We calibrate gyroscopes, accelerometers and borehole survey tools, and the laboratories we supply do the same.
We need a two-axis rate and position table: a turntable that also tilts, and that sets sensors to exact angles and turns them at exact rates.

1. Volume is 40 a year, built to order. It is a premium product, and accuracy comes before cost.
2. The maker is a precision machine shop that buys its castings. There is no budget for moulds or press tools, and one fitter with a hoist builds each table.
3. The payload is up to 10 kg, within 300 mm diameter by 180 mm high, with its centre at half height. Our fixtures use M6 screws at radii of 75, 100, 125 and 150 mm, every 45 degrees.
4. Both axes turn without end, from 0.001 to 300 deg/s. Acceleration is at least 100 deg/s² in tilt and 200 deg/s² in spin.
5. Each axis positions within 5 arc seconds and wobbles by no more than 5. The axes are square within 10 arc seconds, and the table's face runs true within 0.02 mm.
6. If power fails, the tilt axis holds the full payload, balanced or not.
7. The operator can lock both axes by hand, without tools, for loading and transport. A locked axis must refuse to drive.
8. The payload gets ten user lines of 3 A each. No cable may limit the rotation.
9. Our control rack supplies 72 V and 24 V DC, 500 W in all when running steadily, with short peaks of 1.6 kW.
10. The table bolts to our granite slab, which has four M20 threads on 480 x 332 mm.
11. It weighs no more than 200 kg. With an empty table, at any tilt, it stays within 850 mm wide, 500 mm deep and 700 mm high, cables apart.
12. It works indoors in a fenced bay.

The designer's answer:

## What the payload does to the tilt axis

The payload's centre lies 90 mm above the table's face. Table, cover and upper bearing parts put that face 100 mm above the tilt axis, so at 90 degrees of tilt the moment is 10 x 9.81 x 0.19 = 18.6 N m. This sizes the tilt motor and its brake.

The payload's far corner sweeps √(150² + 280²) = 318 mm. The deck lies 403 - 74 = 329 mm below the axis, which leaves 11 mm. The uprights stand 340 mm apart and pass the 320 mm table with 10 mm on each side. A payload's lead over the rim to the rear socket has only 3 mm, and needs a clip that isn't in the model yet.

The tilting parts weigh about 57 kg by estimate, or 67 kg loaded. That is 657 N, or some 330 N per upright. Bearings with a static rating of 45 kN hardly notice it, so stiffness and room for cables set the shaft size.

## Where the axes go, and what turns them

| Choice | Alternative | Why it loses |
|---|---|---|
| Two uprights | One upright | 657 N x 0.21 m = 138 N m would bend a single bearing pair |
| Table face 100 mm above the tilt axis | Payload centred on the axis | The spin assembly is 294 mm deep, so it would sweep 397 mm; the machine would reach about 870 mm against 700 |
| Direct drive | Reducer | Half an arc minute of backlash or wind-up is six times the error allowed |
| Ball pair left, roller bearing right | A ball pair on each side | Over 10 K the 266 mm aluminium housing grows 0.03 mm more than the iron frame, and that would go into the preload |
| Balance discs | Motor torque alone | The motor can hold the load, but its steady heat would disturb the accuracy |

## Torque, axis by axis

**Tilt.** With the moving parts at a gyration radius of 0.15 m, inertia is 57 x 0.15² = 1.3 kg m², and the payload adds 0.45. At 100 deg/s² that takes 3 N m. With no balancing the total is 21.6 N m. The motor gives 25 N m rated and 75 N m peak.

At peak the rotor's key carries 75 / 0.035 = 2,140 N. Over 17 x 3 mm of flank that is 42 MPa.

**Spin.** Table, shaft and a ring-shaped payload come to 0.34 kg m², which takes 1.2 N m at 200 deg/s². The motor has the same diameter as the tilt motor with a shorter stack, and gives 10 N m rated. What remains holds 10 kg up to 80 mm off centre with the axis horizontal.

**Balance.** By estimate the bare table balances within 0.5 N m without discs. Five 1 kg discs under the spin axis give 8.2 N m, so a full payload leaves 10.4 N m. Ten discs leave about 1 N m.

**Brake.** A permanent magnet brake sits partly inside the tilt rotor and closes without power. Its 30 N m is 1.6 times the unbalanced load.

## Reaching arc seconds

A 26-bit encoder resolves 1,296,000 / 2²⁶ = 0.02 arc seconds, so the slowest rate still gives 186 counts a second. A ring 0.005 mm off centre on its 57.5 mm radius would read 18 arc seconds wrong. Two opposed readheads cancel this.

Squareness of 5 arc seconds across the spin sleeve's 160 mm flange is 0.004 mm, finer than we can mill. A 2 mm shim under that flange is therefore lapped at trial assembly. A 3 mm shim under the left trunnion is lapped the same way, until the far journal runs true.

Seals are 0.5 mm gaps or non-contact types, because rubbing lips would spoil slow rates.

## Locks that report themselves

A half turn of a ball handle runs up a helical slot and lifts a pin 12 mm, 9 mm of it into engagement. The tilt pin enters one of four slots in a hub on the shaft, and the spin pin enters a block under the table.

An unbalanced payload loads the tilt pin with 18.6 / 0.0195 = 950 N. At the root of its 10 mm tip, 17.5 mm from the load, that is about 170 MPa, against a yield strength of some 1,300 MPa for hardened 420.

A sensor conducts only with the pin withdrawn. A shut lock or a broken lead therefore keeps that axis off.

## Pieces and how they are made

At 40 a year, wooden patterns pay and dies do not. Everything else comes from bar, tube, plate or sheet.

| Pieces | Material | Process, and what it asks |
|---|---|---|
| Frame | cast iron | sand cast, 18 mm walls; stress relieved; both bores and the left sleeve's seat ground in one holding |
| Tilt housing | aluminium A356 | sand cast with a cored cable gallery; trunnion bores line bored |
| Trunnions, spindle | alloy steel 42CrMo4 | turned, ground between centres |
| Sleeves, spacers, rotor hubs | steel C45 | turned, ground |
| Bearing caps, encoder hubs | stainless 303 | turned |
| Shims | stainless 304 | laser cut, ground |
| Drums, covers, lids, encoder carriers | aluminium 6061-T6 | turned, anodised |
| Tabletop | aluminium 7075-T6 | plasma cut, milled, lapped on both faces |
| Lock pins, handles, hub | stainless 420 | turned, hardened |
| Lock guides; lock block | stainless 303; steel C45 | milled |
| Strap clamps | aluminium 6061-T6 | milled |
| Connector plate, slip ring stays | stainless 304 | laser cut; stays bent |
| Base and channel covers | aluminium 5052-H32 | laser cut |
| Balance discs | mild steel S235 | laser cut, tapped |
| Feedback boards | FR4 | etched, placed |

Bought: motors, brake, bearings, encoders, slip rings, lock sensors, connectors, lifting eyes and standard hardware, and for the bay a gate lock with its standstill relay.

## Cables through hollow shafts

Everything for the spin axis climbs the left upright, passes a 30-circuit slip ring and runs along the trunnion's 25 mm bore. It then drops through the housing's gallery and a groove beside the stator. A second slip ring of 12 circuits takes ten user lines and two earths up the spindle.

The tilt motor's stator does not turn with the gimbal. Its cable runs under the deck and up the right upright.

## Building it with one fitter

1. The spindle, with its bearings and rotor, drops into the housing from above. The sleeve guides the rotor into the stator.
2. The housing rests in a cradle between the uprights. The trunnions' 120 mm flanges pass through the frame's 134 mm bores and are screwed on from outside.
3. Bearing cartridges are pressed onto both trunnions.
4. The encoder, slip ring and drum follow on the left. On the right the drum goes on with its stator, then the rotor, brake and lid.
5. Tabletop, spin slip ring, lower cover and discs come last.

Discs are changed from outside. Jacking threads draw the sleeves for service.

## Check against the brief

- **Volume and cost:** no piece needs a mould or press tool; not costed.
- **Payload and fixture holes:** the holes are met, and the payload clears the deck by 11 mm. Its seat stays open: the front socket's screw heads stand 2.5 mm above the face, inside the 300 mm circle, so that socket must be sunk at least 2.5 mm deeper.
- **Endless rotation:** met; there are no stops.
- **Rates:** to be tested.
- **Acceleration:** met on torque, 21.6 of 25 N m in tilt and 1.2 of 10 N m in spin.
- **Accuracy, wobble, squareness, face:** to be tested on each table. Before release, the spindle's limit of 0.01 mm over its 55 mm journal must be tightened, since it lets the face run out by 320 x 0.01 / 55 = 0.058 mm against 0.02. The spin bearings' sag under a tilted payload is also still to be worked out.
- **Power failure:** met, 30 N m against 18.6.
- **Hand locks and interlock:** met, provided that the rack acts on the lock sensors' signals.
- **User lines:** met, ten of 3 A.
- **Supply:** to be tested, since the estimate leaves no margin. Motors take 72 x 6.5 = 468 W, the brake 20 W and feedback 12 W, together 500 W before the amplifiers' losses. The amplifiers must therefore cap the two motors' joint steady current, at a value not yet worked out. The peak is about 1.44 kW.
- **Slab:** met, 22 mm holes on 480 x 332 mm.
- **Mass:** about 184 kg by estimate, or 189 kg with ten discs; to be weighed.
- **Size:** met. Width is 712 mm, or 748 mm as the tilt lock's handle swings. With ten discs the gimbal sweeps 456 mm deep and reaches 631 mm high.

Trade-offs I accept:

- The spin axis has no brake. It coasts when power fails, and an off-centre payload on a tilted table will swing down. Each table therefore comes with a lock for the bay's gate. A spring keeps it shut without power, a handle on the inside always opens it, and its contacts keep both drives off while the gate is open. From outside it opens only with 24 V, which a standstill relay in the rack passes when both drives are off and both axes are at rest. Lock and relay are to be tested in the bay before release, also with the power cut in mid-spin.
- Five discs are fitted, so a full payload stays top heavy until more are added.
- The spin lock engages at one angle only.
- The lock hub and the block under the table turn unguarded, so the table depends on the fenced bay. The model still lacks the gate lock and its standstill relay.

design.py (build123d, millimetres) builds the pieces and their assembly, and ends with product, the parts list, where each made piece names the folder of its shop programs. Its other words: bodies: what moves as one, the first standing still; joins: how the copies of a body hold; joints: a tree, each at 0 in the pose drawn; stops: copies that meet at the end of a range; followers: pushed along until they touch; cables: drawn only; order: each copy with the way it comes from, and how far; show: about six seconds of the product at work; yearly: how many are made in a year; spec: the ratings, loads, sizes and flows of such a product; drives: what moves each axis; tools: tool points with their payload; tolerances: datums, sizes and fits that matter, by piece. Part 1 of 4:

FILE: design.py
"""Two-axis rate and position table: a cast U frame, a tilting housing and a spinning tabletop, both axes driven directly."""

import functools
import math
from typing import NamedTuple

from build123d import *


# ---- Pose
TILT = 16
SPIN = 1.5

# ---- Frame
AXIS_Z = 403  # tilt axis above the feet
BASE_X, BASE_Y, BASE_R, BASE_Z = 270, 194, 25, 24  # half sizes, corner radius and top of the base flange
FOOT, FOOT_Z = 60, 3
ANCHOR_X, ANCHOR_Y, ANCHOR_D = 240, 166, 22
DECK_Z, BOW_END, BOW_MID = 74, 118, 193
WELL_D = 180
INNER_X, HEAD_X = 170, 284  # inner face of an upright, outer face of its head
HEAD_AF = 234  # the heads are regular octagons
HALF_Y = HEAD_AF / 2
FACET = HALF_Y * math.tan(math.radians(22.5))
ROOT_R, LEDGE_R = 3, 2
WALL, RIB, RIB_Z, CORE_R = 18, 14, 25, 5
BOSS_D, BOSS_X = 168, 237  # bearing boss and its four ribs
EYE_X, EYE_Z, EYE_TURN = 220, 292, 18
EYE_BOSS_D, EYE_BOSS_H = 34, 14
EYE_PAD_D, EYE_PAD_H = 27, 1  # a milled seat under the whole collar, as DIN 580 asks
LEVEL_Y, LEVEL_D, LEVEL_H, LEVEL_BED = -162, 33, 9, 0.6  # the level is bedded in resin, in a cast seat
PANEL_Z, PANEL_W, PANEL_H, PANEL_T, PANEL_EDGE = 106, 128, 78, 3, 6
WINDOW_W, WINDOW_H, WINDOW_R = 100, 46, 10  # behind the connector plate
SOCKET_Y, SOCKET_DROP, SOCKET_FLANGE, SOCKET_PITCH, SOCKET_D, GASKET_T = 30, 3, 34, 27, 25, 2
P_CLIP_HX = 12.5  # from a cable clip's axis to its screw
CLIP_Y, CLIP_MID_Y, EARTH_X, EARTH_Y = -75, -130, -181, -15
GASKET_SQUEEZE = 0.5  # a fifth of the free gasket
BASE_COVER_T, BASE_COVER_EDGE, BASE_COVER_GAP, BASE_COVER_R = 2.5, 4, 2, 6
BASE_SCREW_SIDE, BASE_SCREW_FRONT = (BASE_X - 10, 70), (110, 178)

# ---- Bearing stations: z runs along the shaft, from the shoulder of its neck toward its tail
FIT, SLIP = 0.02, 0.1  # off the diameter of a pilot, and of a cover's register
BEARING_D, BEARING_OD, BEARING_B = 70, 110, 20  # 7014 and NU1014
SPACER_L = 20
PAIR_L = 2 * BEARING_B + SPACER_L
NECK_D, SHAFT_BORE, TAIL_D, LIP_D = 84, 25, 60, 100
CAP_Z, NOSE_Z, CAP_GAP, CAP_PCD = -8, -2, 0.5, 122  # the gap outlasts the bearings' width tolerance, so the cap always clamps
SLEEVE_D, SLEEVE_FLANGE_D, SLEEVE_PCD, SEAT_Z, SLEEVE_END = 134, 160, 146, 56, 64
SEAL_D, GREASE_ROOM = NECK_D + 1, 3  # gap seals round necks and hubs do not rub, and so leave slow rates smooth
NUT_D, NUT_L, NUT_PITCH, RELIEF_D, RELIEF_W = 92, 12, 2, 67, 4  # KM14, M70 x 2
NUT_ROOM = 104  # takes the nut's socket spanner
KEY_W, KEY_H, KEY_L, KEY_DEEP, KEY_Z = 8, 7, 25, 4, 81  # DIN 6885 A
HUB_END, PULLER_PCD = 96, 90
SHAFT_SHOULDER = HUB_END + NUT_L + 2
STATOR_D, STATOR_BORE, STATOR_RIM, STATOR_Z, WINDING_H, BOND = 170, 134, 3, 80, 9, 0.1
AIR_GAP, ROTOR_BORE, ROTOR_OVER = 0.6, 112, 2
SPIN_STACK, TILT_STACK = 20, 45
LEAD_R, LEAD_TURN, LEAD_RUN = 74, -40, 52  # a motor's socket lies across its end windings, and points at the cable groove
LEAD_W, LEAD_L, LEAD_H, LEAD_TONGUE = 12, 16, 6.5, 7  # of socket and plug alike
GROOVE_W, GROOVE_L = 20, 38  # the cables and their plugs pass outside a stator
REGISTER_D = 196  # takes an encoder carrier, or the motor drum
SPIN_CARRIER_Z = 107
STATION_X = INNER_X - CAP_Z

# ---- Encoder and slip ring: z from the carrier's seat
CARRIER_H, CARRIER_T, CARRIER_SKIRT, CARRIER_BORE, CARRIER_PCD = 26, 6, 168, 120, 182
NOTCH_W, NOTCH_R, NOTCH_CORNER, SENSOR_NOTCH_W = 54, 78, 5.5, 12
RIM_CLIP_R, RIM_CLIP_TURN, RIM_EARTH = 89, 112, (-84, -34)  # the clip of the board's cables, and the earth screw
SHAFT_END = 27
HUB_D, HUB_PILOT, HUB_FLANGE, HUB_H, HUB_BORE, HUB_PCD = 112, 5, 2, 12, 24, 44
RING_D, RING_BORE, RING_PCD = 115, 95, 105
READHEAD_L, READHEAD_W, READHEAD_H, READHEAD_GAP, READHEAD_R, READHEAD_PITCH = 36, 17, 16, 0.8, 68, 18
SLIP_Z = SHAFT_END + HUB_H
SLIP_D, SLIP_FLANGE_D, SLIP_FLANGE_T, SLIP_PCD, SLIP_SPIGOT, SLIP_LUG = 40, 62, 4, 52, 6, 16
TILT_SLIP_L, SPIN_SLIP_L = 70, 46
SLIP_SOCKET_D, SLIP_SOCKET_L, SLIP_SOCKET_BACK, SLIP_PLUG_D, SLIP_PLUG_L = 15, 8, 12, 19, 24
STAY_TURN, STAY_W, STAY_T, STAY_BEND, STAY_PITCH = -52, 22, 1, 1.5, 11
STAY_TIP, STAY_LUG_R, STAY_RISER, STAY_FOOT_R, STAY_HEEL = 23, 29, 63, 75, 82
STAY_RISE = SLIP_Z + SLIP_LUG - CARRIER_H
BOARD_X, BOARD_W, BOARD_L, BOARD_T, BOARD_EDGE, STANDOFF_H = 70, 36, 70, 1.6, 4, 20
BOARD_PLUGS = {"J1": (-9, 19), "J2": (-9, -19), "J3": (11, 0), "J4": (-9, 0)}  # readheads, controller, lock sensor
BOARD_WAYS = {"J1": (1, 6), "J2": (1, 6), "J3": (2, 6), "J4": (1, 3)}  # rows, and contacts in a row

# ---- Tilt housing and covers: z from the tilt axis
HOUSING_X, HOUSING_END, HOUSING_MID = 133, 61, 113
HOUSING_TOP, HOUSING_LOW, SKIRT_D, SKIRT_LOW = 45, -72, 225, -90
PAD_W, PAD_Y, PAD_LOW = 56, 120, -46
GALLERY_WALL, GALLERY_X, GALLERY_LOW = 12, 107, -3  # cored ring
HOUSING_GROOVE_R, DUCT_R, DUCT_D, WINDING_ROOM = 87, 92.5, 10, 3
FLANGE_D, FLANGE_T, FLANGE_PCD = 120, 16, 100  # trunnion flange
SPIGOT_D, SPIGOT_L, DOWEL_D, DOWEL_L = 50, 5, 6, 16
DOWEL_SLOT_W, DOWEL_SLOT_L, DOWEL_SLOT_DEEP = DOWEL_D + 0.05, DOWEL_D + 1, DOWEL_L / 2 + 1  # a pilot centres, and its dowel stands in a radial slot and sets only the angle
FLANGE_Z = HOUSING_X - STATION_X
TRUNNION_SHIM_T = 3
UPPER_D, UPPER_TOP, UPPER_T, UPPER_PCD = 208, 68, 3, 217
UPPER_REGISTER, UPPER_REGISTER_H = 200, 2
SQUARING_T = 2  # the shim under the spin axis's sleeve
SPIN_SEAT = HOUSING_TOP + UPPER_REGISTER_H
SPIN_STATION_Z = SPIN_SEAT + SQUARING_T + PAIR_L - SEAT_Z
LOWER_D, LOWER_FLANGE_T, LOWER_PCD, LOWER_END, LID_T = 204, 4, 215, -194, 5
LID_BORE, LID_RIM, LID_SPIGOT, LID_PCD = 180, 8, 3, 190
CUP_D, CUP_DEEP, CUP_FLOOR = 170, 42, 8  # the lid is a cup, open from below, for the balance weights
WEIGHT_D, WEIGHT_T, WEIGHT_BORE, WEIGHT_PCD, WEIGHT_TURN = 168, 6, 30, 120, 45
WEIGHTS = 5  # of a set of ten: with none the bare table is in balance, and each disc of 1 kg offsets nearly 1 kg of payload

# ---- Drums: z as in the bearing stations
HEAD_Z = HEAD_X - STATION_X
DRUM_AF, DRUM_PCD = 233, 234
LEFT_DRUM_D, LEFT_DRUM_L, LEFT_FLANGE_T, LEFT_WALL = 220, 66, 2, 3
RIGHT_DRUM_D, RIGHT_DRUM_L, RIGHT_FLANGE_T, RIGHT_WALL = 216, 48, 8, 8
RIGHT_END = HEAD_Z + RIGHT_DRUM_L
DRUM_RIB, DRUM_RECESS_D, DRUM_GROOVE_R, STUB_D = 4, 186, 84.5, 40
DRUM_LID_D, DRUM_LID_PCD, DRUM_LID_PROUD = 212, 200, 0.5
DRUM_LID_Z = RIGHT_END - RIGHT_WALL
DRUM_SOCKET_R, DRUM_SOCKET_TURN = 66, 50  # takes the leads of the brake and the tilt lock's sensor

# ---- Tilt brake, inside the motor's rotor: z as in the bearing stations
BRAKE_SHIM_T, BRAKE_GAP = 1, 0.3  # the shim is ground to give this gap
ARMATURE_D, ARMATURE_T, ARMATURE_PCD = 104, 8, 54
MAGNET_D, MAGNET_BORE, MAGNET_PILOT, MAGNET_PCD, MAGNET_THREAD = 106, 50, 3, 90, 10
ARMATURE_Z = SHAFT_SHOULDER + BRAKE_SHIM_T
MAGNET_Z = ARMATURE_Z + ARMATURE_T + BRAKE_GAP

# ---- Tabletop: z from the tilt axis
TABLE_D, TABLE_TOP, TABLE_T, TABLE_EDGE = 320, 100, 30, 1
TABLE_LOW = TABLE_TOP - TABLE_T
ROWS, ROW_START, ROW_RADII, TABLE_PCD = 8, 22.5, (75, 100, 125, 150), 100
LINE_D, LINE_DEEP = 225, 0.5
SPINDLE_FLANGE_D, SPINDLE_FLANGE_T, PILOT_D, PILOT_H = 125, 12, 44, 4
CHANNEL_W, CHANNEL_DEEP, WIRE_WELL_DEEP, TABLE_EARTH_Y = 12, 16, 17, 19
STRIP_W, STRIP_L, STRIP_T, STRIP_Y, STRIP_R, STRIP_PITCH = 40, 92, 3, 110, 5, (26, 50)
PORT_Y, PORT_L, PORT_W, PORT_T, PORT_PITCH, PORT_BODY = 144, 36, 10, 2.5, 29, (22, 8)

# ---- Stow locks: the guide's back lies on y = 0, the pin runs along z
GUIDE_W, GUIDE_L, GUIDE_T, BARREL_W, BARREL_H, BARREL_EDGE = 50, 80, 6, 26, 30, 6
GUIDE_SCREW_X, GUIDE_SCREW_Z = 19.5, (35, 26)
PIN_Y, PIN_D, PIN_PLAY, TIP_D, PIN_TOP = -17, 15, 0.04, 10, 43
PIN_TAIL, PIN_SHOULDER, PIN_TAPER, GUIDE_DOWEL_Z = -21, 21, 2, 32
STROKE, HANDLE_Z, HANDLE_D, HANDLE_L, HANDLE_IN, KNOB_D = 12, 1, 5, 43, 9, 11
FINE = 0.5  # M5 x 0.5, of handle and sensor
CAM_W, CAM_LEAD, CAM_SHORT = HANDLE_D + 0.2, 20, 0.4  # the cam slot's width, its mean lead angle, and the degrees that its play takes at each end
DETENT_Z, DETENT_D, PLUNGER_HOLE, PLUNGER_ROOM = 15, 4, 9, 8
SWITCH_Z, SWITCH_L, SWITCH_HOLE = PIN_TAIL + 1, 18, 12  # the pin's tail leaves the sensor within 2 of travel, and its tip has 3 to go
SPIN_LOCK_Z, TILT_LOCK_DROP = 1, 70
LOCK_R = PAD_Y - PIN_Y
BLOCK_W, BLOCK_L, BLOCK_LOW, BLOCK_R, BLOCK_SUNK, BLOCK_PITCH = 24, 46, 47, 6, 2, 30
LOCK_HUB_D, LOCK_HUB_L, LOCK_HUB_PCD, LOCK_HOLE_DEEP = 48, 24, 30, 10
LOCK_HUB_Z = RIGHT_END + 1
STUB_BORE, STUB_PILOT, SHORT_DOWEL_L = 16, 4, 12
BLOCK_PLAY = 0.7  # round the pin in the lock block
STOW_W, STOW_L = TIP_D + 0.2, TIP_D + 1.6  # the hub's slots are close across, and long for the tolerances along the tilt axis

# ---- Test item and its strap clamps: z from the table's face
ITEM_L, ITEM_W, ITEM_H, ITEM_EAR, ITEM_CORNER, ITEM_TURN = 52, 44, 23, 4, 11, 61
STRAP_NOSE, STRAP_FROM, STRAP_TO, STRAP_W, STRAP_T = 31, 44, 124, 22, 11
TONGUE_W, SLOT_FROM, SLOT_TO, SLOT_W, JACK_R, CAP_T = 12, 54, 108, 6.6, 117, 3
JACK_FOOT_D, JACK_FOOT_H, JACK_TOP = 16, 6, 37
CAP_SQUEEZE, CAP_GRIP = 0.4, 0.2  # the rubber cap on the item's ear, and on the strap's tongue
STRAP_Z = ITEM_EAR + CAP_T - CAP_SQUEEZE

# ---- Screws: pitch, clearance hole, cap head, counterbore, hexagon socket
PITCH = {2.5: 0.45, 3: 0.5, 4: 0.7, 5: 0.8, 6: 1, 8: 1.25, 10: 1.5}
CLEAR = {2.5: 2.9, 3: 3.4, 4: 4.5, 5: 5.5, 6: 6.6, 8: 9}
HEAD = {2.5: 4.5, 3: 5.5, 4: 7, 5: 8.5, 6: 10, 8: 13}
CBORE = {3: 6.5, 4: 8, 5: 10, 6: 11, 8: 15}
SOCKET = {2.5: 2, 3: 2.5, 4: 3, 5: 4, 6: 5, 8: 6}
SUNK_HEAD = 2.24  # ISO 10642, times the thread

UP = (Align.CENTER, Align.CENTER, Align.MIN)
DOWN = (Align.CENTER, Align.CENTER, Align.MAX)


# ---------------------------------------------------------------- Features
class Holes(NamedTuple):
    """Like holes in one face. depth is that of the full diameter or thread; cbore is (diameter, depth), csink a diameter, fine a pitch."""

    face: Plane
    points: list
    kind: str
    d: float
    depth: float
    through: bool = False
    cbore: tuple = None
    csink: float = 0
    fine: float = 0

    @property
    def pitch(self):
        return self.fine or PITCH.get(self.d, 0)

    @property
    def core(self):
        """The drill's diameter."""
        return self.d if self.kind == "drill" else round((self.d - (self.pitch if self.kind == "tap" else 0.2)) * 20) / 20

    @property
    def drilled(self):
        """How deep the drill goes in a blind hole."""
        return self.depth + (2 * self.pitch if self.kind == "tap" else 1 if self.kind == "ream" else 0)

    def reversed(self):
        """The same through holes, seen from their far face."""
        far = Plane(self.face.offset(-self.depth).origin, x_dir=self.face.x_dir, z_dir=-self.face.z_dir)
        return self._replace(face=far, points=[(x, -y) for x, y in self.points])

    def seats(self, place=Location(), lift=0):
        """Where the heads of the screws bear."""
        return [place * self.face.location * Pos(x, y, lift - (self.cbore[1] if self.cbore else 0)) for x, y in self.points]


def tapped(face, points, size, depth, through=False, fine=0):
    return Holes(face, points, "tap", size, depth, through, fine=fine)


def clearance(face, points, size, thickness, sunk=0, countersunk=False):
    return Holes(face, points, "drill", CLEAR[size], thickness, True, (CBORE[size], sunk) if sunk else None, SUNK_HEAD * size + 0.04 if countersunk else 0)


def drill(*patterns):
    """Cuts the holes in the part that is being built."""
    for holes in patterns:
        with Locations(*[holes.face.location * Pos(x, y) for x, y in holes.points]):
            Cylinder(holes.d / 2, holes.depth, align=DOWN, mode=Mode.SUBTRACT)
            if holes.kind != "drill" and not holes.through:
                Cylinder(holes.core / 2, holes.drilled, align=DOWN, mode=Mode.SUBTRACT)
            if holes.cbore:
                Cylinder(holes.cbore[0] / 2, holes.cbore[1], align=DOWN, mode=Mode.SUBTRACT)
            if holes.csink:
                Cone(holes.d / 2, holes.csink / 2, (holes.csink - holes.d) / 2, align=DOWN, mode=Mode.SUBTRACT)


def dowel_slot(face, points, depth=DOWEL_SLOT_DEEP):
    """Cuts the slot for a dowel on the face's x axis, in the part that is being built."""
    with BuildSketch(face) as slot:
        with Locations(*points):
            SlotOverall(DOWEL_SLOT_L, DOWEL_SLOT_W)
    extrude(slot.sketch, amount=-depth, mode=Mode.SUBTRACT)


def upper(z):
    return Plane.XY.offset(z)


def lower(z):
    return Plane((0, 0, z), x_dir=(1, 0, 0), z_dir=(0, 0, -1))


def polar(r, angle):
    return (r * math.cos(math.radians(angle)), r * math.sin(math.radians(angle)))


def circle_of(pcd, count, start=0):
    return [polar(pcd / 2, start + k * 360 / count) for k in range(count)]


def grid(dx, dy, x=0, y=0):
    return [(x + i * dx / 2, y + j * dy / 2) for i, j in ((1, 1), (-1, 1), (-1, -1), (1, -1))]


def profile(*corners, edge=0.5):
    """A turned section from (diameter, z) corners, anticlockwise, as (radius, z). Outside corners are chamfered by edge, or by a third number."""
    points = [Vector(c[0] / 2, c[1]) for c in corners]
    section = []
    for k, corner in enumerate(corners):
        here = points[k]
        come, go = (here - points[k - 1]).normalized(), (points[(k + 1) % len(points)] - here).normalized()
        size = corner[2] if len(corner) > 2 else edge * (come.cross(go).Z > 0.9 and here.X > 0)
        section += [here - come * size, here + go * size] if size else [here]
    return [(round(p.X, 4), round(p.Y, 4)) for p in section]


def turn(section, mode=Mode.ADD):
    """Revolves a section about z in the part that is being built."""
    with BuildSketch(Plane.XZ) as half:
        Polygon(*section, align=None)
    revolve(half.sketch, axis=Axis.Z, mode=mode)


def ring(bore, outside, start, end, edge=0.5):
    return profile((bore, start), (outside, start), (outside, end), (bore, end), edge=edge)


def relief(z, before, after, root=RELIEF_D, width=RELIEF_W):
    """Corners of a groove centred on z, between two diameters of a shaft."""
    return (before, z - width / 2, 0), (root, z - width / 2), (root, z + width / 2), (after, z + width / 2, 0)


def bowed(half_x, end_y, mid_y, inset=0):
    """A plan with straight ends and bowed front and back."""
    with BuildSketch() as plan:
        with BuildLine():
            front = ThreePointArc((-half_x, -end_y), (0, -mid_y), (half_x, -end_y))
            back = ThreePointArc((half_x, end_y), (0, mid_y), (-half_x, end_y))
            Line(front @ 1, back @ 0)
            Line(back @ 1, front @ 0)
        make_face()
        if inset:
            offset(amount=-inset, kind=Kind.INTERSECTION)
    return plan.sketch


def corners_of(sketch):
    """The vertices at which a sketch's outline really turns."""
    sharp = []
    for vertex in sketch.vertices():
        ways = [e.tangent_at(end) for e in sketch.edges() for end in (0, 1) if (e @ end - Vector(vertex)).length < 1e-4]
        if abs(ways[0].dot(ways[1])) < 0.99:
            sharp.append(vertex)
    return sharp


# ---------------------------------------------------------------- Places
LEFT, RIGHT = Rot(0, -90, 0), Rot(0, 0, 180) * Rot(0, -90, 0)  # z outward, x up
AXIS = Pos(0, 0, AXIS_Z)
GIMBAL = AXIS * Rot(TILT, 0, 0)
TABLE = GIMBAL * Rot(0, 0, SPIN)
TABLE_FACE = TABLE * Pos(0, 0, TABLE_TOP)
HANGING = Pos(0, 0, SPIN_STATION_Z) * Rot(180, 0, 0)
STATIONS = [AXIS * LEFT * Pos(0, 0, STATION_X), AXIS * RIGHT * Pos(0, 0, STATION_X), GIMBAL * HANGING]  # left, right, spin
SHAFTS = [GIMBAL * LEFT * Pos(0, 0, STATION_X), GIMBAL * RIGHT * Pos(0, 0, STATION_X), TABLE * HANGING]
SLEEVES = [*STATIONS[:2], STATIONS[2] * Pos(0, 0, PAIR_L) * Rot(180, 0, 0)]  # the spin axis's sleeve has its flange on top, and lifts out with spindle and rotor
CARRIERS = [STATIONS[0] * Pos(0, 0, SEAT_Z), STATIONS[2] * Pos(0, 0, SPIN_CARRIER_Z)]  # tilt, spin
HUBS = [SHAFTS[0] * Pos(0, 0, SEAT_Z + SHAFT_END), SHAFTS[2] * Pos(0, 0, SPIN_CARRIER_Z + SHAFT_END)]
STAYS = [place * Rot(0, 0, STAY_TURN) * Pos(0, 0, CARRIER_H) for place in CARRIERS]
BOARDS = [place * Pos(BOARD_X, 0, CARRIER_H + STANDOFF_H) for place in CARRIERS]
LOCKS = [Pos(STATION_X + RIGHT_END, 0, AXIS_Z - TILT_LOCK_DROP) * Rot(0, 0, 90), GIMBAL * Pos(0, -PAD_Y, SPIN_LOCK_Z)]
PANEL = Pos(-BASE_X, 0, PANEL_Z) * LEFT
SOCKETS = [PANEL * Pos(-SOCKET_DROP, -SOCKET_Y, PANEL_T + GASKET_T), PANEL * Pos(-SOCKET_DROP, SOCKET_Y, PANEL_T)]  # drives, user
PORTS = [TABLE * Pos(0, -PORT_Y, TABLE_TOP - PORT_T), TABLE * Pos(0, PORT_Y, TABLE_LOW) * Rot(180, 0, 0)]
STRAPS = [TABLE_FACE * Rot(0, 0, ROW_START + 180), TABLE_FACE * Rot(0, 0, ROW_START)]
ITEM = TABLE_FACE * Rot(0, 0, ITEM_TURN)
RIB_X = INNER_X + WALL / 2
CLIP_SPOTS = [(-RIB_X, CLIP_Y), (0, CLIP_MID_Y), (RIB_X, CLIP_Y)]
CLIPS = [Pos(x, y, RIB_Z) * Rot(180, 0, 0) * Rot(0, 0, 90) for x, y in CLIP_SPOTS]  # under the deck, then on each carrier
CLIPS += [place * Rot(0, 0, RIM_CLIP_TURN) * Pos(RIM_CLIP_R, 0, CARRIER_H) * Rot(0, 0, 180) for place in CARRIERS]
EARTHS = [  # frame, gimbal, tabletop
    Pos(EARTH_X, EARTH_Y, RIB_Z) * Rot(180, 0, 0) * Rot(0, 0, 180), CARRIERS[1] * Pos(*RIM_EARTH, CARRIER_H) * Rot(0, 0, 90),
    TABLE * Pos(0, TABLE_EARTH_Y, TABLE_LOW + CHANNEL_DEEP) * Rot(180, 0, 0) * Rot(0, 0, 90)]

# ---------------------------------------------------------------- Bolt circles that two pieces share
SLEEVE_BOLTS = circle_of(SLEEVE_PCD, 6, 30)
CAP_BOLTS = circle_of(CAP_PCD, 6)
CARRIER_BOLTS = circle_of(CARRIER_PCD, 4, 45)
DRUM_BOLTS = circle_of(DRUM_PCD, 8, 22.5)
FLANGE_BOLTS = circle_of(FLANGE_PCD, 8, 22.5)[1:7]  # none in the flat
FLANGE_DOWEL = [(-FLANGE_PCD / 2, 0)]
HUB_BOLTS = circle_of(HUB_PCD, 6)
RING_BOLTS = circle_of(RING_PCD, 6, 30)
SLIP_BOLTS = circle_of(SLIP_PCD, 3, 30)
TABLE_BOLTS = circle_of(TABLE_PCD, ROWS, ROW_START)
TABLE_DOWEL = [(TABLE_PCD / 2, 0)]
UPPER_BOLTS = circle_of(UPPER_PCD, 6, 30)
LOWER_BOLTS = circle_of(LOWER_PCD, 8, 22.5)
LID_BOLTS = circle_of(LID_PCD, 6)
WEIGHT_BOLTS = circle_of(WEIGHT_PCD, 4)
DRUM_LID_BOLTS = circle_of(DRUM_LID_PCD, 8, 22.5)
ARMATURE_BOLTS = circle_of(ARMATURE_PCD, 6)
MAGNET_BOLTS = circle_of(MAGNET_PCD, 4, 45)
BASE_BOLTS = [p for x, y in (BASE_SCREW_SIDE, BASE_SCREW_FRONT) for p in grid(2 * x, 2 * y)] + circle_of(WELL_D + WALL, 4, 45)
LOCK_HUB_BOLTS = circle_of(LOCK_HUB_PCD, 4, 45)
LOCK_HUB_DOWEL = [((STUB_D + STUB_BORE) / 4, 0)]
PANEL_BOLTS = grid(PANEL_H - 2 * PANEL_EDGE, PANEL_W - 2 * PANEL_EDGE)
SOCKET_BOLTS = grid(SOCKET_PITCH, SOCKET_PITCH)
BOARD_BOLTS = grid(BOARD_W - 2 * BOARD_EDGE, BOARD_L - 2 * BOARD_EDGE)
GUIDE_BOLTS = [(x, way * z) for way in (1, -1) for z in GUIDE_SCREW_Z[::way] for x in (-GUIDE_SCREW_X, GUIDE_SCREW_X)]  # from the top down
DRUM_GUIDE_BOLTS = GUIDE_BOLTS[:6]  # the lowest pair overhangs the drum's rim
PORT_BOLTS = [(-PORT_PITCH / 2, 0), (PORT_PITCH / 2, 0)]
STRIP_BOLTS = grid(*STRIP_PITCH, y=-8)
BLOCK_BOLTS = [(0, -BLOCK_PITCH / 2), (0, BLOCK_PITCH / 2)]
READHEAD_BOLTS = [(-READHEAD_PITCH / 2, READHEAD_R), (READHEAD_PITCH / 2, READHEAD_R)]


def moved(points, x=0, y=0, turn=0):
    return [(x + p.X, y + p.Y) for p in (Vector(*q).rotate(Axis.Z, turn) for q in points)]


def stay_bolts(r):
    return [(r, -STAY_PITCH / 2), (r, STAY_PITCH / 2)]


# ---------------------------------------------------------------- Frame
def head_face(side, z):
    return Plane(STATIONS[side] * Pos(0, 0, z))


HEAD_HOLES = [[tapped(head_face(side, SEAT_Z), SLEEVE_BOLTS, 6, 17.5), tapped(head_face(side, HEAD_Z), DRUM_BOLTS, 4, 12)] for side in (0, 1)]
HEAD_HOLES[0] += [tapped(head_face(0, SEAT_Z), CARRIER_BOLTS, 4, 10), tapped(Plane(PANEL), PANEL_BOLTS, 4, 9)]
EYE_WALLS = [Plane((0, way * HALF_Y, EYE_Z), x_dir=(1, 0, 0), z_dir=(0, way, 0)) for way in (-1, 1)]
EYE_SPOTS = [(-EYE_X, 0), (EYE_X, 0)]
EYE_HOLES = [tapped(wall.offset(EYE_PAD_H), EYE_SPOTS, 10, 20) for wall in EYE_WALLS]
ANCHOR_HOLES = Holes(lower(0), grid(2 * ANCHOR_X, 2 * ANCHOR_Y), "drill", ANCHOR_D, BASE_Z, True)
RIB_HOLES = tapped(lower(RIB_Z), [(x, P_CLIP_HX - y) for x, y in CLIP_SPOTS] + [(EARTH_X, -EARTH_Y)], 5, 9)
BASE_THREADS = tapped(lower(FOOT_Z), BASE_BOLTS, 3, 7)


def upright_side(inset, foot):
    """An upright seen along the tilt axis, from the height foot up."""
    y, facet = HALF_Y - inset, FACET * (1 - inset / HALF_Y)
    return [(y, foot), (y, AXIS_Z + facet), (facet, AXIS_Z + y), (-facet, AXIS_Z + y), (-y, AXIS_Z + facet), (-y, foot)]


BOW_R = (BASE_X**2 + (BOW_MID - BOW_END) ** 2) / (2 * (BOW_MID - BOW_END))


def ledge_fillets():
    """Where both bows of the base meet its flange."""
    with BuildPart() as fillets:
        with BuildSketch(Plane.YZ) as section:
            with Locations((-BOW_MID, BASE_Z)):
                Rectangle(2 * LEDGE_R, 2 * LEDGE_R)
            with Locations((-BOW_MID - LEDGE_R, BASE_Z + LEDGE_R)):
                Circle(LEDGE_R, mode=Mode.SUBTRACT)
        centre = Axis((0, BOW_R - BOW_MID, 0), (0, 0, 1))
        revolve(section.sketch.rotate(centre, -40), axis=centre, revolution_arc=80)
        mirror(about=Plane.XZ)
        Box(2 * BASE_X, 2 * BASE_Y, DECK_Z, align=UP, mode=Mode.INTERSECT)
    return fillets.part


@functools.cache
def frame_skin():
    with BuildPart() as skin:
        with BuildSketch(Plane.YZ) as side:
            Polygon((BASE_Y, FOOT_Z), (BASE_Y, DECK_Z), *upright_side(0, DECK_Z), (-BASE_Y, DECK_Z), (-BASE_Y, FOOT_Z), align=None)
            fillet([v for v in side.vertices() if abs(v.Y - DECK_Z) < 0.01 and abs(v.X) < BOW_END], ROOT_R)
        extrude(amount=BASE_X, both=True)
        extrude(bowed(BASE_X, BOW_END, BOW_MID), amount=AXIS_Z + HEAD_AF, mode=Mode.INTERSECT)
        with BuildSketch(Plane.XZ):  # the gap between the uprights
            with Locations((0, DECK_Z)):
                RectangleRounded(2 * INNER_X, 2 * AXIS_Z, ROOT_R, align=(Align.CENTER, Align.MIN))
        extrude(amount=BASE_Y, both=True, mode=Mode.SUBTRACT)
        with BuildSketch(*[head_face(k, HEAD_Z) for k in (0, 1)]):
            RegularPolygon(HALF_Y, 8, major_radius=False, rotation=22.5)
        extrude(amount=BASE_X - HEAD_X)
        with BuildSketch():
            RectangleRounded(2 * BASE_X, 2 * BASE_Y, BASE_R)
        extrude(amount=BASE_Z)
        add(ledge_fillets())
        with BuildSketch():  # relief between the four feet
            Rectangle(2 * BASE_X, 2 * (BASE_Y - FOOT))
            Rectangle(2 * (BASE_X - FOOT), 2 * BASE_Y)
        extrude(amount=FOOT_Z, mode=Mode.SUBTRACT)
    return skin.part


@functools.cache
def upright_hollow():
    """The room in the right upright, round its bearing boss, ribs and eye bosses."""
    with BuildPart() as room:
        with BuildSketch(Plane.YZ.offset(INNER_X + WALL)) as pockets:
            Polygon(*upright_side(WALL, RIB_Z), align=None)
            with Locations((0, AXIS_Z)):
                Circle(BOSS_D / 2, mode=Mode.SUBTRACT)
                for turn_by in (45, -45):
                    Rectangle(2 * HEAD_AF, RIB, rotation=turn_by, mode=Mode.SUBTRACT)
            with Locations((-HALF_Y, EYE_Z), (HALF_Y, EYE_Z)):
                Rectangle(2 * (WALL + EYE_BOSS_H), EYE_BOSS_D, mode=Mode.SUBTRACT)
            fillet(corners_of(pockets.sketch_local), CORE_R)
        extrude(amount=BOSS_X - INNER_X - WALL)
        fillet([e for e in room.edges().group_by(Axis.X)[0]], CORE_R - 1)
        with BuildSketch(Plane.YZ.offset(BOSS_X)) as shaft:
            Polygon(*upright_side(WALL, RIB_Z), align=None)
            fillet(shaft.vertices(), CORE_R)
        extrude(amount=BASE_X - WALL - BOSS_X)
        fillet(room.edges().group_by(Axis.X)[-1], CORE_R - 1)
    return room.part


@functools.cache
def base_hollow(floor=0, rib_z=RIB_Z):
    """The room under the deck, round the well and three ribs."""
    plan = bowed(BASE_X, BOW_END, BOW_MID, WALL)
    with BuildPart() as room:
        with BuildSketch(upper(rib_z)) as bays:
            add(plan)
            Circle(WELL_D / 2 + WALL, mode=Mode.SUBTRACT)
            with Locations((-RIB_X, 0), (0, 0), (RIB_X, 0)):
                Rectangle(WALL, 2 * BASE_Y, mode=Mode.SUBTRACT)
            fillet(corners_of(bays.sketch_local), CORE_R)
        extrude(amount=DECK_Z - WALL - rib_z)
        fillet(room.edges().group_by(Axis.Z)[-1], CORE_R - 1)
        with BuildSketch(upper(floor)) as mouth:
            add(plan)
            fillet(mouth.vertices(), CORE_R)
            Circle(WELL_D / 2 + WALL, mode=Mode.SUBTRACT)
        extrude(amount=rib_z - floor)
    return room.part


def make_frame():
    with BuildPart() as frame:
        add(frame_skin())
        add([base_hollow(), upright_hollow(), mirror(upright_hollow(), Plane.YZ, mode=Mode.PRIVATE)], mode=Mode.SUBTRACT)
        Cylinder(WELL_D / 2, DECK_Z, align=UP, mode=Mode.SUBTRACT)
        for station in STATIONS[:2]:
            with Locations(station * Pos(0, 0, HEAD_Z)):
                Cylinder(REGISTER_D / 2, HEAD_Z - SEAT_Z, align=DOWN, mode=Mode.SUBTRACT)
                Cylinder(SLEEVE_D / 2, HEAD_Z - CAP_Z, align=DOWN, mode=Mode.SUBTRACT)
                Cone(REGISTER_D / 2, REGISTER_D / 2 + 0.5, 0.5, align=DOWN, mode=Mode.SUBTRACT)
        with BuildSketch(Plane(PANEL)):
            RectangleRounded(WINDOW_H, WINDOW_W, WINDOW_R)
        extrude(amount=-WALL, mode=Mode.SUBTRACT)
        with Locations((0, LEVEL_Y, DECK_Z)):
            Cylinder(LEVEL_D / 2 + LEVEL_BED, LEVEL_H, align=DOWN, mode=Mode.SUBTRACT)
        with BuildSketch(*EYE_WALLS):
            with Locations(*EYE_SPOTS):
                Circle(EYE_PAD_D / 2)
        extrude(amount=EYE_PAD_H)
        drill(*HEAD_HOLES[0], *HEAD_HOLES[1], *EYE_HOLES, ANCHOR_HOLES, RIB_HOLES, BASE_THREADS)
    return frame.part


BASE_COVER_HOLES = clearance(upper(BASE_COVER_T), BASE_BOLTS, 3, BASE_COVER_T, countersunk=True)
BASE_COVER_BORE = WELL_D + 2 * BASE_COVER_GAP
BETWEEN_X, BETWEEN_Y = BASE_X - FOOT - BASE_COVER_GAP, BASE_Y - FOOT - BASE_COVER_GAP
BASE_COVER_OUTLINE = [
    (i * x, j * y) for i, j in ((1, 1), (-1, 1), (-1, -1), (1, -1))
    for x, y in [(BASE_X - BASE_COVER_EDGE, BETWEEN_Y), (BETWEEN_X, BETWEEN_Y), (BETWEEN_X, BASE_Y - BASE_COVER_EDGE)][:: i * j]]


def make_base_cover():
    """It lies between the feet, and keeps dust out of the uprights and the tilt encoder."""
    with BuildPart() as cover:
        with BuildSketch() as plan:
            Polygon(*BASE_COVER_OUTLINE, align=None)
            fillet(plan.vertices().filter_by(lambda v: abs(v.X) > BETWEEN_X or abs(v.Y) > BETWEEN_Y), BASE_COVER_R)
            Circle(BASE_COVER_BORE / 2, mode=Mode.SUBTRACT)
        extrude(amount=BASE_COVER_T)
        drill(BASE_COVER_HOLES)
    return cover.part


PLATE_HOLES = clearance(upper(PANEL_T), PANEL_BOLTS, 4, PANEL_T)
PLATE_THREADS = tapped(upper(PANEL_T), [p for y in (-SOCKET_Y, SOCKET_Y) for p in moved(SOCKET_BOLTS, -SOCKET_DROP, y)], 3, PANEL_T, True)
PLATE_PORTS = Holes(upper(PANEL_T), [(-SOCKET_DROP, -SOCKET_Y), (-SOCKET_DROP, SOCKET_Y)], "drill", SOCKET_D + 1, PANEL_T, True)
PLATE_R = 2


def make_connector_plate():
    with BuildPart() as plate:
        with BuildSketch():
            RectangleRounded(PANEL_H, PANEL_W, PLATE_R)
        extrude(amount=PANEL_T)
        drill(PLATE_HOLES, PLATE_THREADS, PLATE_PORTS)
    return plate.part


# ---------------------------------------------------------------- Tilt housing and its covers
def spin_z(z):
    """A height of the spin station, in the housing."""
    return SPIN_STATION_Z - z


HOUSING_BORES = [  # from below: diameter, floor
    (REGISTER_D, spin_z(SPIN_CARRIER_Z)), (STATOR_D + BOND, spin_z(STATOR_Z)), (STATOR_D - 2 * STATOR_RIM, spin_z(STATOR_Z - WINDING_H - WINDING_ROOM)), (SLEEVE_D, SPIN_SEAT)]
HOUSING_FLATS = [Plane(side * Pos(0, 0, HOUSING_X)) for side in (LEFT, RIGHT)]
HOUSING_PAD = Plane.XZ.offset(PAD_Y)
FLAT_HOLES = [[tapped(face, FLANGE_BOLTS, 8, 20.5), Holes(face, FLANGE_DOWEL, "ream", DOWEL_D, DOWEL_L / 2)] for face in HOUSING_FLATS]
PAD_HOLES = [
    tapped(HOUSING_PAD, moved(GUIDE_BOLTS, y=SPIN_LOCK_Z), 4, 8),
    Holes(HOUSING_PAD, [(0, SPIN_LOCK_Z + GUIDE_DOWEL_Z)], "ream", DOWEL_D + FIT, SHORT_DOWEL_L / 2 + 0.5),
    Holes(HOUSING_PAD, [(0, SPIN_LOCK_Z + DETENT_Z)], "drill", PLUNGER_HOLE, PLUNGER_ROOM),
    Holes(HOUSING_PAD, [(0, SPIN_LOCK_Z + SWITCH_Z)], "drill", SWITCH_HOLE, PAD_Y - DUCT_R + DUCT_D / 2),
]
HOUSING_TOP_HOLES = [tapped(upper(HOUSING_TOP), UPPER_BOLTS, 3, 6.5), tapped(upper(SPIN_SEAT), SLEEVE_BOLTS, 6, 15.5)]
HOUSING_LOW_HOLES = [
    tapped(lower(SKIRT_LOW), LOWER_BOLTS, 4, 10),
    tapped(lower(spin_z(SPIN_CARRIER_Z)), CARRIER_BOLTS, 4, 10),
    Holes(lower(spin_z(SPIN_CARRIER_Z)), [(0, DUCT_R)], "drill", DUCT_D, SPIN_LOCK_Z + SWITCH_Z - spin_z(SPIN_CARRIER_Z)),  # for the lock sensor's lead and plug
]


def cable_groove(r, start, end, mode=Mode.SUBTRACT):
    """The way past a stator, in the part that is being built."""
    with BuildSketch(upper(start)) as groove:
        with Locations((-r, 0)):
            SlotOverall(GROOVE_L, GROOVE_W, rotation=90)
    extrude(groove.sketch, amount=end - start, mode=mode)


@functools.cache
def gallery():
    """The cored ring round the bearing boss, which takes the slack of the cables."""
    plan = bowed(HOUSING_X, HOUSING_END, HOUSING_MID, GALLERY_WALL)
    with BuildPart() as room:
        with BuildSketch(upper(GALLERY_LOW)) as section:
            add(plan)
            Rectangle(2 * GALLERY_X, 2 * HOUSING_MID, mode=Mode.INTERSECT)
            fillet(section.vertices(), 2 * CORE_R)
            Circle(SLEEVE_D / 2 + GALLERY_WALL, mode=Mode.SUBTRACT)
        extrude(amount=HOUSING_TOP - GALLERY_WALL - GALLERY_LOW)
        fillet(room.edges().group_by(Axis.Z)[0] + room.edges().group_by(Axis.Z)[-1], CORE_R - 1)
    return room.part


def with_pad(plan, width, front):
    with BuildSketch() as padded:
        add(plan)
        Rectangle(width, front, align=(Align.CENTER, Align.MAX))
        fillet([v for v in padded.vertices() if abs(abs(v.X) - width / 2) < 0.01 and v.Y > 1 - front], ROOT_R)
    return padded.sketch


def make_tilt_housing():
    plan = bowed(HOUSING_X, HOUSING_END, HOUSING_MID)
    with BuildPart() as housing:
        with BuildSketch(upper(HOUSING_LOW)):
            add(plan)
        extrude(amount=HOUSING_TOP - HOUSING_LOW)
        with Locations((0, 0, SKIRT_LOW)):
            Cylinder(SKIRT_D / 2, HOUSING_LOW - SKIRT_LOW, align=UP)
        with BuildSketch(upper(PAD_LOW)):  # pad of the spin lock
            add(with_pad(plan, PAD_W, PAD_Y))
        extrude(amount=HOUSING_TOP - PAD_LOW)
        with Locations((0, 0, HOUSING_TOP)):
            Cylinder(UPPER_REGISTER / 2, UPPER_REGISTER_H, align=UP)
        add(gallery(), mode=Mode.SUBTRACT)
        for diameter, floor in HOUSING_BORES:
            with Locations((0, 0, SKIRT_LOW)):
                Cylinder(diameter / 2, floor - SKIRT_LOW, align=UP, mode=Mode.SUBTRACT)
        with Locations((0, 0, SPIN_SEAT)):
            Cone(SLEEVE_D / 2, SLEEVE_D / 2 + 0.5, 0.5, align=DOWN, mode=Mode.SUBTRACT)
        with Locations(LEFT):
            Cylinder(SPIGOT_D / 2, 2 * HOUSING_X, mode=Mode.SUBTRACT)  # one bore for both trunnions
        cable_groove(HOUSING_GROOVE_R, HOUSING_BORES[0][1], HOUSING_BORES[2][1])
        drill(*FLAT_HOLES[0], *FLAT_HOLES[1], *PAD_HOLES, *HOUSING_TOP_HOLES, *HOUSING_LOW_HOLES)
    return housing.part


# Both shims are ground flat, then lapped to a slight wedge at trial assembly: the trunnion's until the far journal runs true within 0.005,
# the sleeve's until the axes are square within 5 arc seconds.
SQUARING_BORE = SLEEVE_D + 1
SQUARING_HOLES = clearance(upper(SQUARING_T), SLEEVE_BOLTS, 6, SQUARING_T)
TRUNNION_SHIM_BORE = SPIGOT_D + 0.5
TRUNNION_SHIM_HOLES = [clearance(upper(TRUNNION_SHIM_T), bolts, size, TRUNNION_SHIM_T) for bolts, size in ((FLANGE_BOLTS, 8), (FLANGE_DOWEL, DOWEL_D))]


def make_squaring_shim():
    with BuildPart() as shim:
        with BuildSketch():
            Circle(SLEEVE_FLANGE_D / 2)
            Circle(SQUARING_BORE / 2, mode=Mode.SUBTRACT)
        extrude(amount=SQUARING_T)
        drill(SQUARING_HOLES)
    return shim.part


def make_trunnion_shim():
    with BuildPart() as shim:
        with BuildSketch():
            Circle(FLANGE_D / 2)
            Circle(TRUNNION_SHIM_BORE / 2, mode=Mode.SUBTRACT)
        extrude(amount=TRUNNION_SHIM_T)
        flange_flat(0)
        drill(*TRUNNION_SHIM_HOLES)
    return shim.part


UPPER_SECTION = profile(
    (UPPER_REGISTER + SLIP, HOUSING_TOP), (SKIRT_D, HOUSING_TOP), (SKIRT_D, HOUSING_TOP + UPPER_T), (UPPER_D, HOUSING_TOP + UPPER_T), (UPPER_D, UPPER_TOP),
    (SPINDLE_FLANGE_D + 2, UPPER_TOP), (SPINDLE_FLANGE_D + 2, UPPER_TOP - UPPER_T), (UPPER_REGISTER + SLIP, UPPER_TOP - UPPER_T))
UPPER_HOLES = clearance(upper(HOUSING_TOP + UPPER_T), UPPER_BOLTS, 3, UPPER_T)


def make_upper_cover():
    with BuildPart() as cover:
        turn(UPPER_SECTION)
        drill(UPPER_HOLES)
    return cover.part


LID_Z = LOWER_END + LID_T
LOWER_SECTION = profile(
    (LID_BORE, LID_Z), (LOWER_D, LID_Z), (LOWER_D, SKIRT_LOW - LOWER_FLANGE_T), (SKIRT_D, SKIRT_LOW - LOWER_FLANGE_T), (SKIRT_D, SKIRT_LOW),
    (REGISTER_D + 2 * SLIP, SKIRT_LOW), (REGISTER_D + 2 * SLIP, LID_Z + LID_RIM), (LID_BORE, LID_Z + LID_RIM))
LOWER_HOLES = clearance(lower(SKIRT_LOW - LOWER_FLANGE_T), LOWER_BOLTS, 4, LOWER_FLANGE_T)
RIM_THREADS = tapped(lower(LID_Z), LID_BOLTS, 4, LID_RIM, True)


def make_lower_cover():
    with BuildPart() as cover:
        turn(LOWER_SECTION)
        drill(LOWER_HOLES, RIM_THREADS)
    return cover.part


WEIGHT_Z = LOWER_END + CUP_DEEP
LID_SECTION = profile(
    (0, WEIGHT_Z), (CUP_D, WEIGHT_Z), (CUP_D, LOWER_END), (LOWER_D, LOWER_END, 1), (LOWER_D, LID_Z), (LID_BORE - SLIP, LID_Z), (LID_BORE - SLIP, LID_Z + LID_SPIGOT, 0),
    (LID_BORE - 2, LID_Z + LID_RIM, 0), (LID_BORE - 2, WEIGHT_Z + CUP_FLOOR, 1), (0, WEIGHT_Z + CUP_FLOOR))
LID_HOLES = [clearance(lower(LOWER_END), LID_BOLTS, 4, LID_T, countersunk=True), tapped(lower(WEIGHT_Z), WEIGHT_BOLTS, 4, CUP_FLOOR, True)]


def make_cover_lid():
    with BuildPart() as lid:
        turn(LID_SECTION)
        drill(*LID_HOLES)
    return lid.part


WEIGHT_HOLES = clearance(upper(WEIGHT_T), WEIGHT_BOLTS, 4, WEIGHT_T, countersunk=True)
WEIGHT_THREADS = tapped(upper(WEIGHT_T), moved(WEIGHT_BOLTS, turn=WEIGHT_TURN), 4, WEIGHT_T, True)


def make_balance_weight():
    """Each disc is screwed to the one before it, an eighth of a turn on."""
    with BuildPart() as weight:
        with BuildSketch():
            Circle(WEIGHT_D / 2)
            Circle(WEIGHT_BORE / 2, mode=Mode.SUBTRACT)
        extrude(amount=WEIGHT_T)
        drill(WEIGHT_HOLES, WEIGHT_THREADS)
    return weight.part


# ---------------------------------------------------------------- Shafts
UNDERCUT_D, UNDERCUT_W = BEARING_D - 1, 2.5  # grinding relief
SHOULDER = ((NECK_D, 0), (UNDERCUT_D, 0), (UNDERCUT_D, UNDERCUT_W), (BEARING_D, UNDERCUT_W, 0))
LEFT_FLANGE_Z = FLANGE_Z + TRUNNION_SHIM_T
LEFT_THREAD = (PAIR_L + RELIEF_W / 2, PAIR_L + NUT_L + 2)  # from, to
HUB_THREAD = (HUB_END + RELIEF_W / 2, SHAFT_SHOULDER)
LEFT_END, SPINDLE_END = SEAT_Z + SHAFT_END, SPIN_CARRIER_Z + SHAFT_END
SPINDLE_FACE = SPIN_STATION_Z - TABLE_LOW


def trunnion_head(face):
    return (
        (SHAFT_BORE, FLANGE_Z - SPIGOT_L, 1), (SPIGOT_D - FIT, FLANGE_Z - SPIGOT_L), (SPIGOT_D - FIT, face), (FLANGE_D, face), (FLANGE_D, face + FLANGE_T),
        (NECK_D, face + FLANGE_T), *SHOULDER)


def hub_seat(start):
    return *relief(start, BEARING_D, BEARING_D - FIT), *relief(HUB_END, BEARING_D - FIT, BEARING_D), (BEARING_D, SHAFT_SHOULDER, 1.5)


def flange_holes(face):
    return clearance(lower(face), FLANGE_BOLTS, 8, FLANGE_T)


LEFT_TRUNNION_SECTION = profile(
    *trunnion_head(LEFT_FLANGE_Z), *relief(PAIR_L, BEARING_D, BEARING_D), (BEARING_D, LEFT_THREAD[1], 1.5),
    (TAIL_D - FIT, LEFT_THREAD[1]), (TAIL_D - FIT, LEFT_END), (SHAFT_BORE, LEFT_END))
RIGHT_TRUNNION_SECTION = profile(
    *trunnion_head(FLANGE_Z), *hub_seat(BEARING_B), (STUB_D, SHAFT_SHOULDER), (STUB_D, LOCK_HUB_Z),
    (STUB_BORE, LOCK_HUB_Z), (STUB_BORE, HUB_END, 0), (SHAFT_BORE, HUB_END))
SPINDLE_SECTION = profile(
    (SHAFT_BORE, SPINDLE_FACE - PILOT_H, 1), (PILOT_D - FIT, SPINDLE_FACE - PILOT_H), (PILOT_D - FIT, SPINDLE_FACE), (SPINDLE_FLANGE_D, SPINDLE_FACE),
    (SPINDLE_FLANGE_D, SPINDLE_FACE + SPINDLE_FLANGE_T), (NECK_D, SPINDLE_FACE + SPINDLE_FLANGE_T), *SHOULDER, *hub_seat(PAIR_L),
    (TAIL_D - FIT, SHAFT_SHOULDER), (TAIL_D - FIT, SPINDLE_END), (SHAFT_BORE, SPINDLE_END))
ARMATURE_THREADS = tapped(upper(SHAFT_SHOULDER), ARMATURE_BOLTS, 4, 9)
LEFT_END_HOLES = [tapped(upper(LEFT_END), HUB_BOLTS, 5, 11)]
RIGHT_END_HOLES = [tapped(upper(LOCK_HUB_Z), LOCK_HUB_BOLTS, 4, 8), Holes(upper(LOCK_HUB_Z), LOCK_HUB_DOWEL, "ream", DOWEL_D, SHORT_DOWEL_L / 2)]
SPINDLE_END_HOLES = [tapped(upper(SPINDLE_END), HUB_BOLTS, 5, 11)]
SPINDLE_FLANGE_HOLES = [tapped(lower(SPINDLE_FACE), TABLE_BOLTS, 8, SPINDLE_FLANGE_T, True), Holes(lower(SPINDLE_FACE), TABLE_DOWEL, "ream", DOWEL_D, DOWEL_L / 2)]
KEY_SEAT = Plane((BEARING_D / 2 - KEY_DEEP, 0, KEY_Z), x_dir=(0, 0, 1), z_dir=(1, 0, 0))


def keyway():
    with BuildSketch(KEY_SEAT) as slot:
        SlotOverall(KEY_L, KEY_W)
    extrude(slot.sketch, amount=KEY_H, mode=Mode.SUBTRACT)


def flange_flat(face):
    """The lock block passes over the trunnion's flange."""
    with Locations((HOUSING_TOP, 0, face)):
        Box(FLANGE_D, FLANGE_D, FLANGE_T, align=(Align.MIN, Align.CENTER, Align.MIN), mode=Mode.SUBTRACT)


def make_left_trunnion():
    with BuildPart() as trunnion:
        turn(LEFT_TRUNNION_SECTION)
        flange_flat(LEFT_FLANGE_Z)
        dowel_slot(lower(LEFT_FLANGE_Z), FLANGE_DOWEL)
        drill(flange_holes(LEFT_FLANGE_Z), *LEFT_END_HOLES)
    return trunnion.part

def make_right_trunnion():
    with BuildPart() as trunnion:
        turn(RIGHT_TRUNNION_SECTION)
        flange_flat(FLANGE_Z)
        keyway()
        dowel_slot(lower(FLANGE_Z), FLANGE_DOWEL)
        drill(flange_holes(FLANGE_Z), *RIGHT_END_HOLES, ARMATURE_THREADS)
    return trunnion.part


def make_spindle():
    with BuildPart() as spindle:
        turn(SPINDLE_SECTION)
        keyway()
        drill(*SPINDLE_FLANGE_HOLES, *SPINDLE_END_HOLES)
    return spindle.part


# ---------------------------------------------------------------- Bearing sleeves, spacers and hubs
SLEEVE_OUTSIDE = ((BEARING_OD, NOSE_Z), (SLEEVE_D - FIT, NOSE_Z, 1), (SLEEVE_D - FIT, SEAT_Z), (SLEEVE_FLANGE_D, SEAT_Z), (SLEEVE_FLANGE_D, SLEEVE_END))
BEARING_SLEEVE_SECTION = profile(*SLEEVE_OUTSIDE, (LIP_D, SLEEVE_END), (LIP_D, PAIR_L), (BEARING_OD, PAIR_L))
ROLLER_SLEEVE_SECTION = profile(
    *SLEEVE_OUTSIDE, (SEAL_D, SLEEVE_END, 1), (SEAL_D, BEARING_B + GREASE_ROOM), (LIP_D, BEARING_B + GREASE_ROOM), (LIP_D, BEARING_B), (BEARING_OD, BEARING_B))
SLEEVE_HOLES = clearance(upper(SLEEVE_END), SLEEVE_BOLTS, 6, SLEEVE_END - SEAT_Z, sunk=4)  # the heads stay 5 clear of the tilt motor's windings
JACKING_THREADS = tapped(upper(SLEEVE_END), circle_of(SLEEVE_PCD, 2), 6, SLEEVE_END - SEAT_Z, True)
SLEEVE_THREADS = tapped(lower(NOSE_Z), CAP_BOLTS, 4, 8)


def sleeve(section):
    with BuildPart() as part:
        turn(section)
        drill(SLEEVE_HOLES, JACKING_THREADS, SLEEVE_THREADS)
    return part.part


def make_bearing_sleeve():
    return sleeve(BEARING_SLEEVE_SECTION)


def make_roller_sleeve():
    return sleeve(ROLLER_SLEEVE_SECTION)


CAP_SECTION = profile(
    (SEAL_D, CAP_Z), (SLEEVE_D - 4 * SLIP, CAP_Z), (SLEEVE_D - 4 * SLIP, NOSE_Z - CAP_GAP), (BEARING_OD - SLIP, NOSE_Z - CAP_GAP), (BEARING_OD - SLIP, 0),
    (LIP_D, 0, 0), (LIP_D, -1), (SEAL_D, -1))
CAP_HOLES = clearance(lower(CAP_Z), CAP_BOLTS, 4, NOSE_Z - CAP_GAP - CAP_Z, countersunk=True)


def make_bearing_cap():
    with BuildPart() as cap:
        turn(CAP_SECTION)
        drill(CAP_HOLES)
    return cap.part


# The two spacers of a pair are ground in one setting and lapped to one length within 0.002, so that the nut closes the matched bearings to their own preload.
INNER_SPACER_SECTION = ring(BEARING_D + SLIP, NECK_D, 0, SPACER_L, 1)
OUTER_SPACER_SECTION = ring(SEAL_D, BEARING_OD - SLIP, 0, SPACER_L)  # it keeps the inner spacer on centre until the shaft is in


def turned(section):
    with BuildPart() as part:
        turn(section)
    return part.part


def make_inner_spacer():
    return turned(INNER_SPACER_SECTION)


def make_outer_spacer():
    return turned(OUTER_SPACER_SECTION)


KEYWAY_TOP = BEARING_D / 2 + KEY_H - KEY_DEEP + 0.3
ROTOR_Z = STATOR_Z - ROTOR_OVER
PULLER_THREADS = tapped(upper(HUB_END), circle_of(PULLER_PCD, 2, 90), 5, 10)  # two studs hold the tilt rotor back against its magnets


def rotor_hub_section(nose, end):
    return profile(
        (BEARING_D, nose, 1), (NECK_D, nose), (NECK_D, ROTOR_Z - 4), (ROTOR_BORE + 6, ROTOR_Z - 4), (ROTOR_BORE + 6, ROTOR_Z), (ROTOR_BORE - BOND, ROTOR_Z),
        (ROTOR_BORE - BOND, end), (NUT_ROOM, end), (NUT_ROOM, HUB_END), (BEARING_D, HUB_END))


def rotor_hub(nose, end, *holes):
    with BuildPart() as hub:
        turn(rotor_hub_section(nose, end))
        with Locations((0, 0, nose)):
            Box(KEYWAY_TOP, KEY_W, HUB_END - nose, align=(Align.MIN, Align.CENTER, Align.MIN), mode=Mode.SUBTRACT)
        drill(*holes)
    return hub.part


TILT_HUB, SPIN_HUB = (BEARING_B, SHAFT_SHOULDER), (PAIR_L, STATOR_Z + SPIN_STACK + ROTOR_OVER)  # from, to


def make_tilt_rotor_hub():
    """Its long nose clamps the roller bearing, and is 27 on the shaft's seat when the magnets reach the stator."""
    return rotor_hub(*TILT_HUB, PULLER_THREADS)


def make_spin_rotor_hub():
    return rotor_hub(*SPIN_HUB)


BRAKE_SHIM_D, BRAKE_SHIM_BORE = RELIEF_D, STUB_D + 1
BRAKE_SHIM_HOLES = clearance(upper(BRAKE_SHIM_T), ARMATURE_BOLTS, 4, BRAKE_SHIM_T)


def make_brake_shim():
    with BuildPart() as shim:
        with BuildSketch():
            Circle(BRAKE_SHIM_D / 2)
            Circle(BRAKE_SHIM_BORE / 2, mode=Mode.SUBTRACT)
        extrude(amount=BRAKE_SHIM_T)
        drill(BRAKE_SHIM_HOLES)
    return shim.part


ENCODER_HUB_SECTION = profile(
    (TAIL_D, -HUB_PILOT, 0.8), (HUB_D, -HUB_PILOT), (HUB_D, HUB_FLANGE), (RING_BORE - FIT, HUB_FLANGE), (RING_BORE - FIT, HUB_H), (HUB_BORE, HUB_H), (HUB_BORE, 0), (TAIL_D, 0))
HUB_HOLES = clearance(upper(HUB_H), HUB_BOLTS, 5, HUB_H, sunk=5.5)
HUB_THREADS = [tapped(upper(HUB_FLANGE), RING_BOLTS, 3, HUB_FLANGE + HUB_PILOT, True), tapped(upper(HUB_H), SLIP_BOLTS, 3, 5.5)]


def make_encoder_hub():
    with BuildPart() as hub:
        turn(ENCODER_HUB_SECTION)
        drill(HUB_HOLES, *HUB_THREADS)
    return hub.part


CARRIER_SECTION = profile(
    (CARRIER_SKIRT, 0), (REGISTER_D - SLIP, 0, 1), (REGISTER_D - SLIP, CARRIER_H), (CARRIER_BORE, CARRIER_H), (CARRIER_BORE, CARRIER_H - CARRIER_T), (CARRIER_SKIRT, CARRIER_H - CARRIER_T))
CARRIER_HOLES = clearance(upper(CARRIER_H), CARRIER_BOLTS, 4, CARRIER_H, sunk=4.4)
STANDOFF_SPOTS = moved(BOARD_BOLTS, BOARD_X)
CARRIER_THREADS = [
    tapped(upper(CARRIER_H), READHEAD_BOLTS + moved(READHEAD_BOLTS, turn=180) + moved(stay_bolts(STAY_FOOT_R), turn=STAY_TURN) + STANDOFF_SPOTS[1:3], 3, CARRIER_T, True),
    tapped(upper(CARRIER_H), STANDOFF_SPOTS[::3], 3, 7.5),
    tapped(upper(CARRIER_H), [polar(RIM_CLIP_R - P_CLIP_HX, RIM_CLIP_TURN)], 5, CARRIER_T, True),
    tapped(upper(CARRIER_H), [RIM_EARTH], 5, 8),
]


def make_encoder_carrier():
    with BuildPart() as carrier:
        turn(CARRIER_SECTION)
        with BuildSketch():  # notches for the harness and for the spin lock's sensor
            with Locations((-NOTCH_R, 0)):
                RectangleRounded(NOTCH_W, NOTCH_W, NOTCH_CORNER, align=(Align.MAX, Align.CENTER))
            with Locations((0, NOTCH_R)):
                RectangleRounded(SENSOR_NOTCH_W, NOTCH_W, NOTCH_CORNER, align=(Align.CENTER, Align.MIN))
        extrude(amount=CARRIER_H, mode=Mode.SUBTRACT)
        drill(CARRIER_HOLES, *CARRIER_THREADS)
    return carrier.part


STAY_HOLES = [clearance(upper(STAY_T), stay_bolts(STAY_FOOT_R), 3, STAY_T), clearance(upper(STAY_RISE + STAY_T), stay_bolts(STAY_LUG_R), 3, STAY_T)]
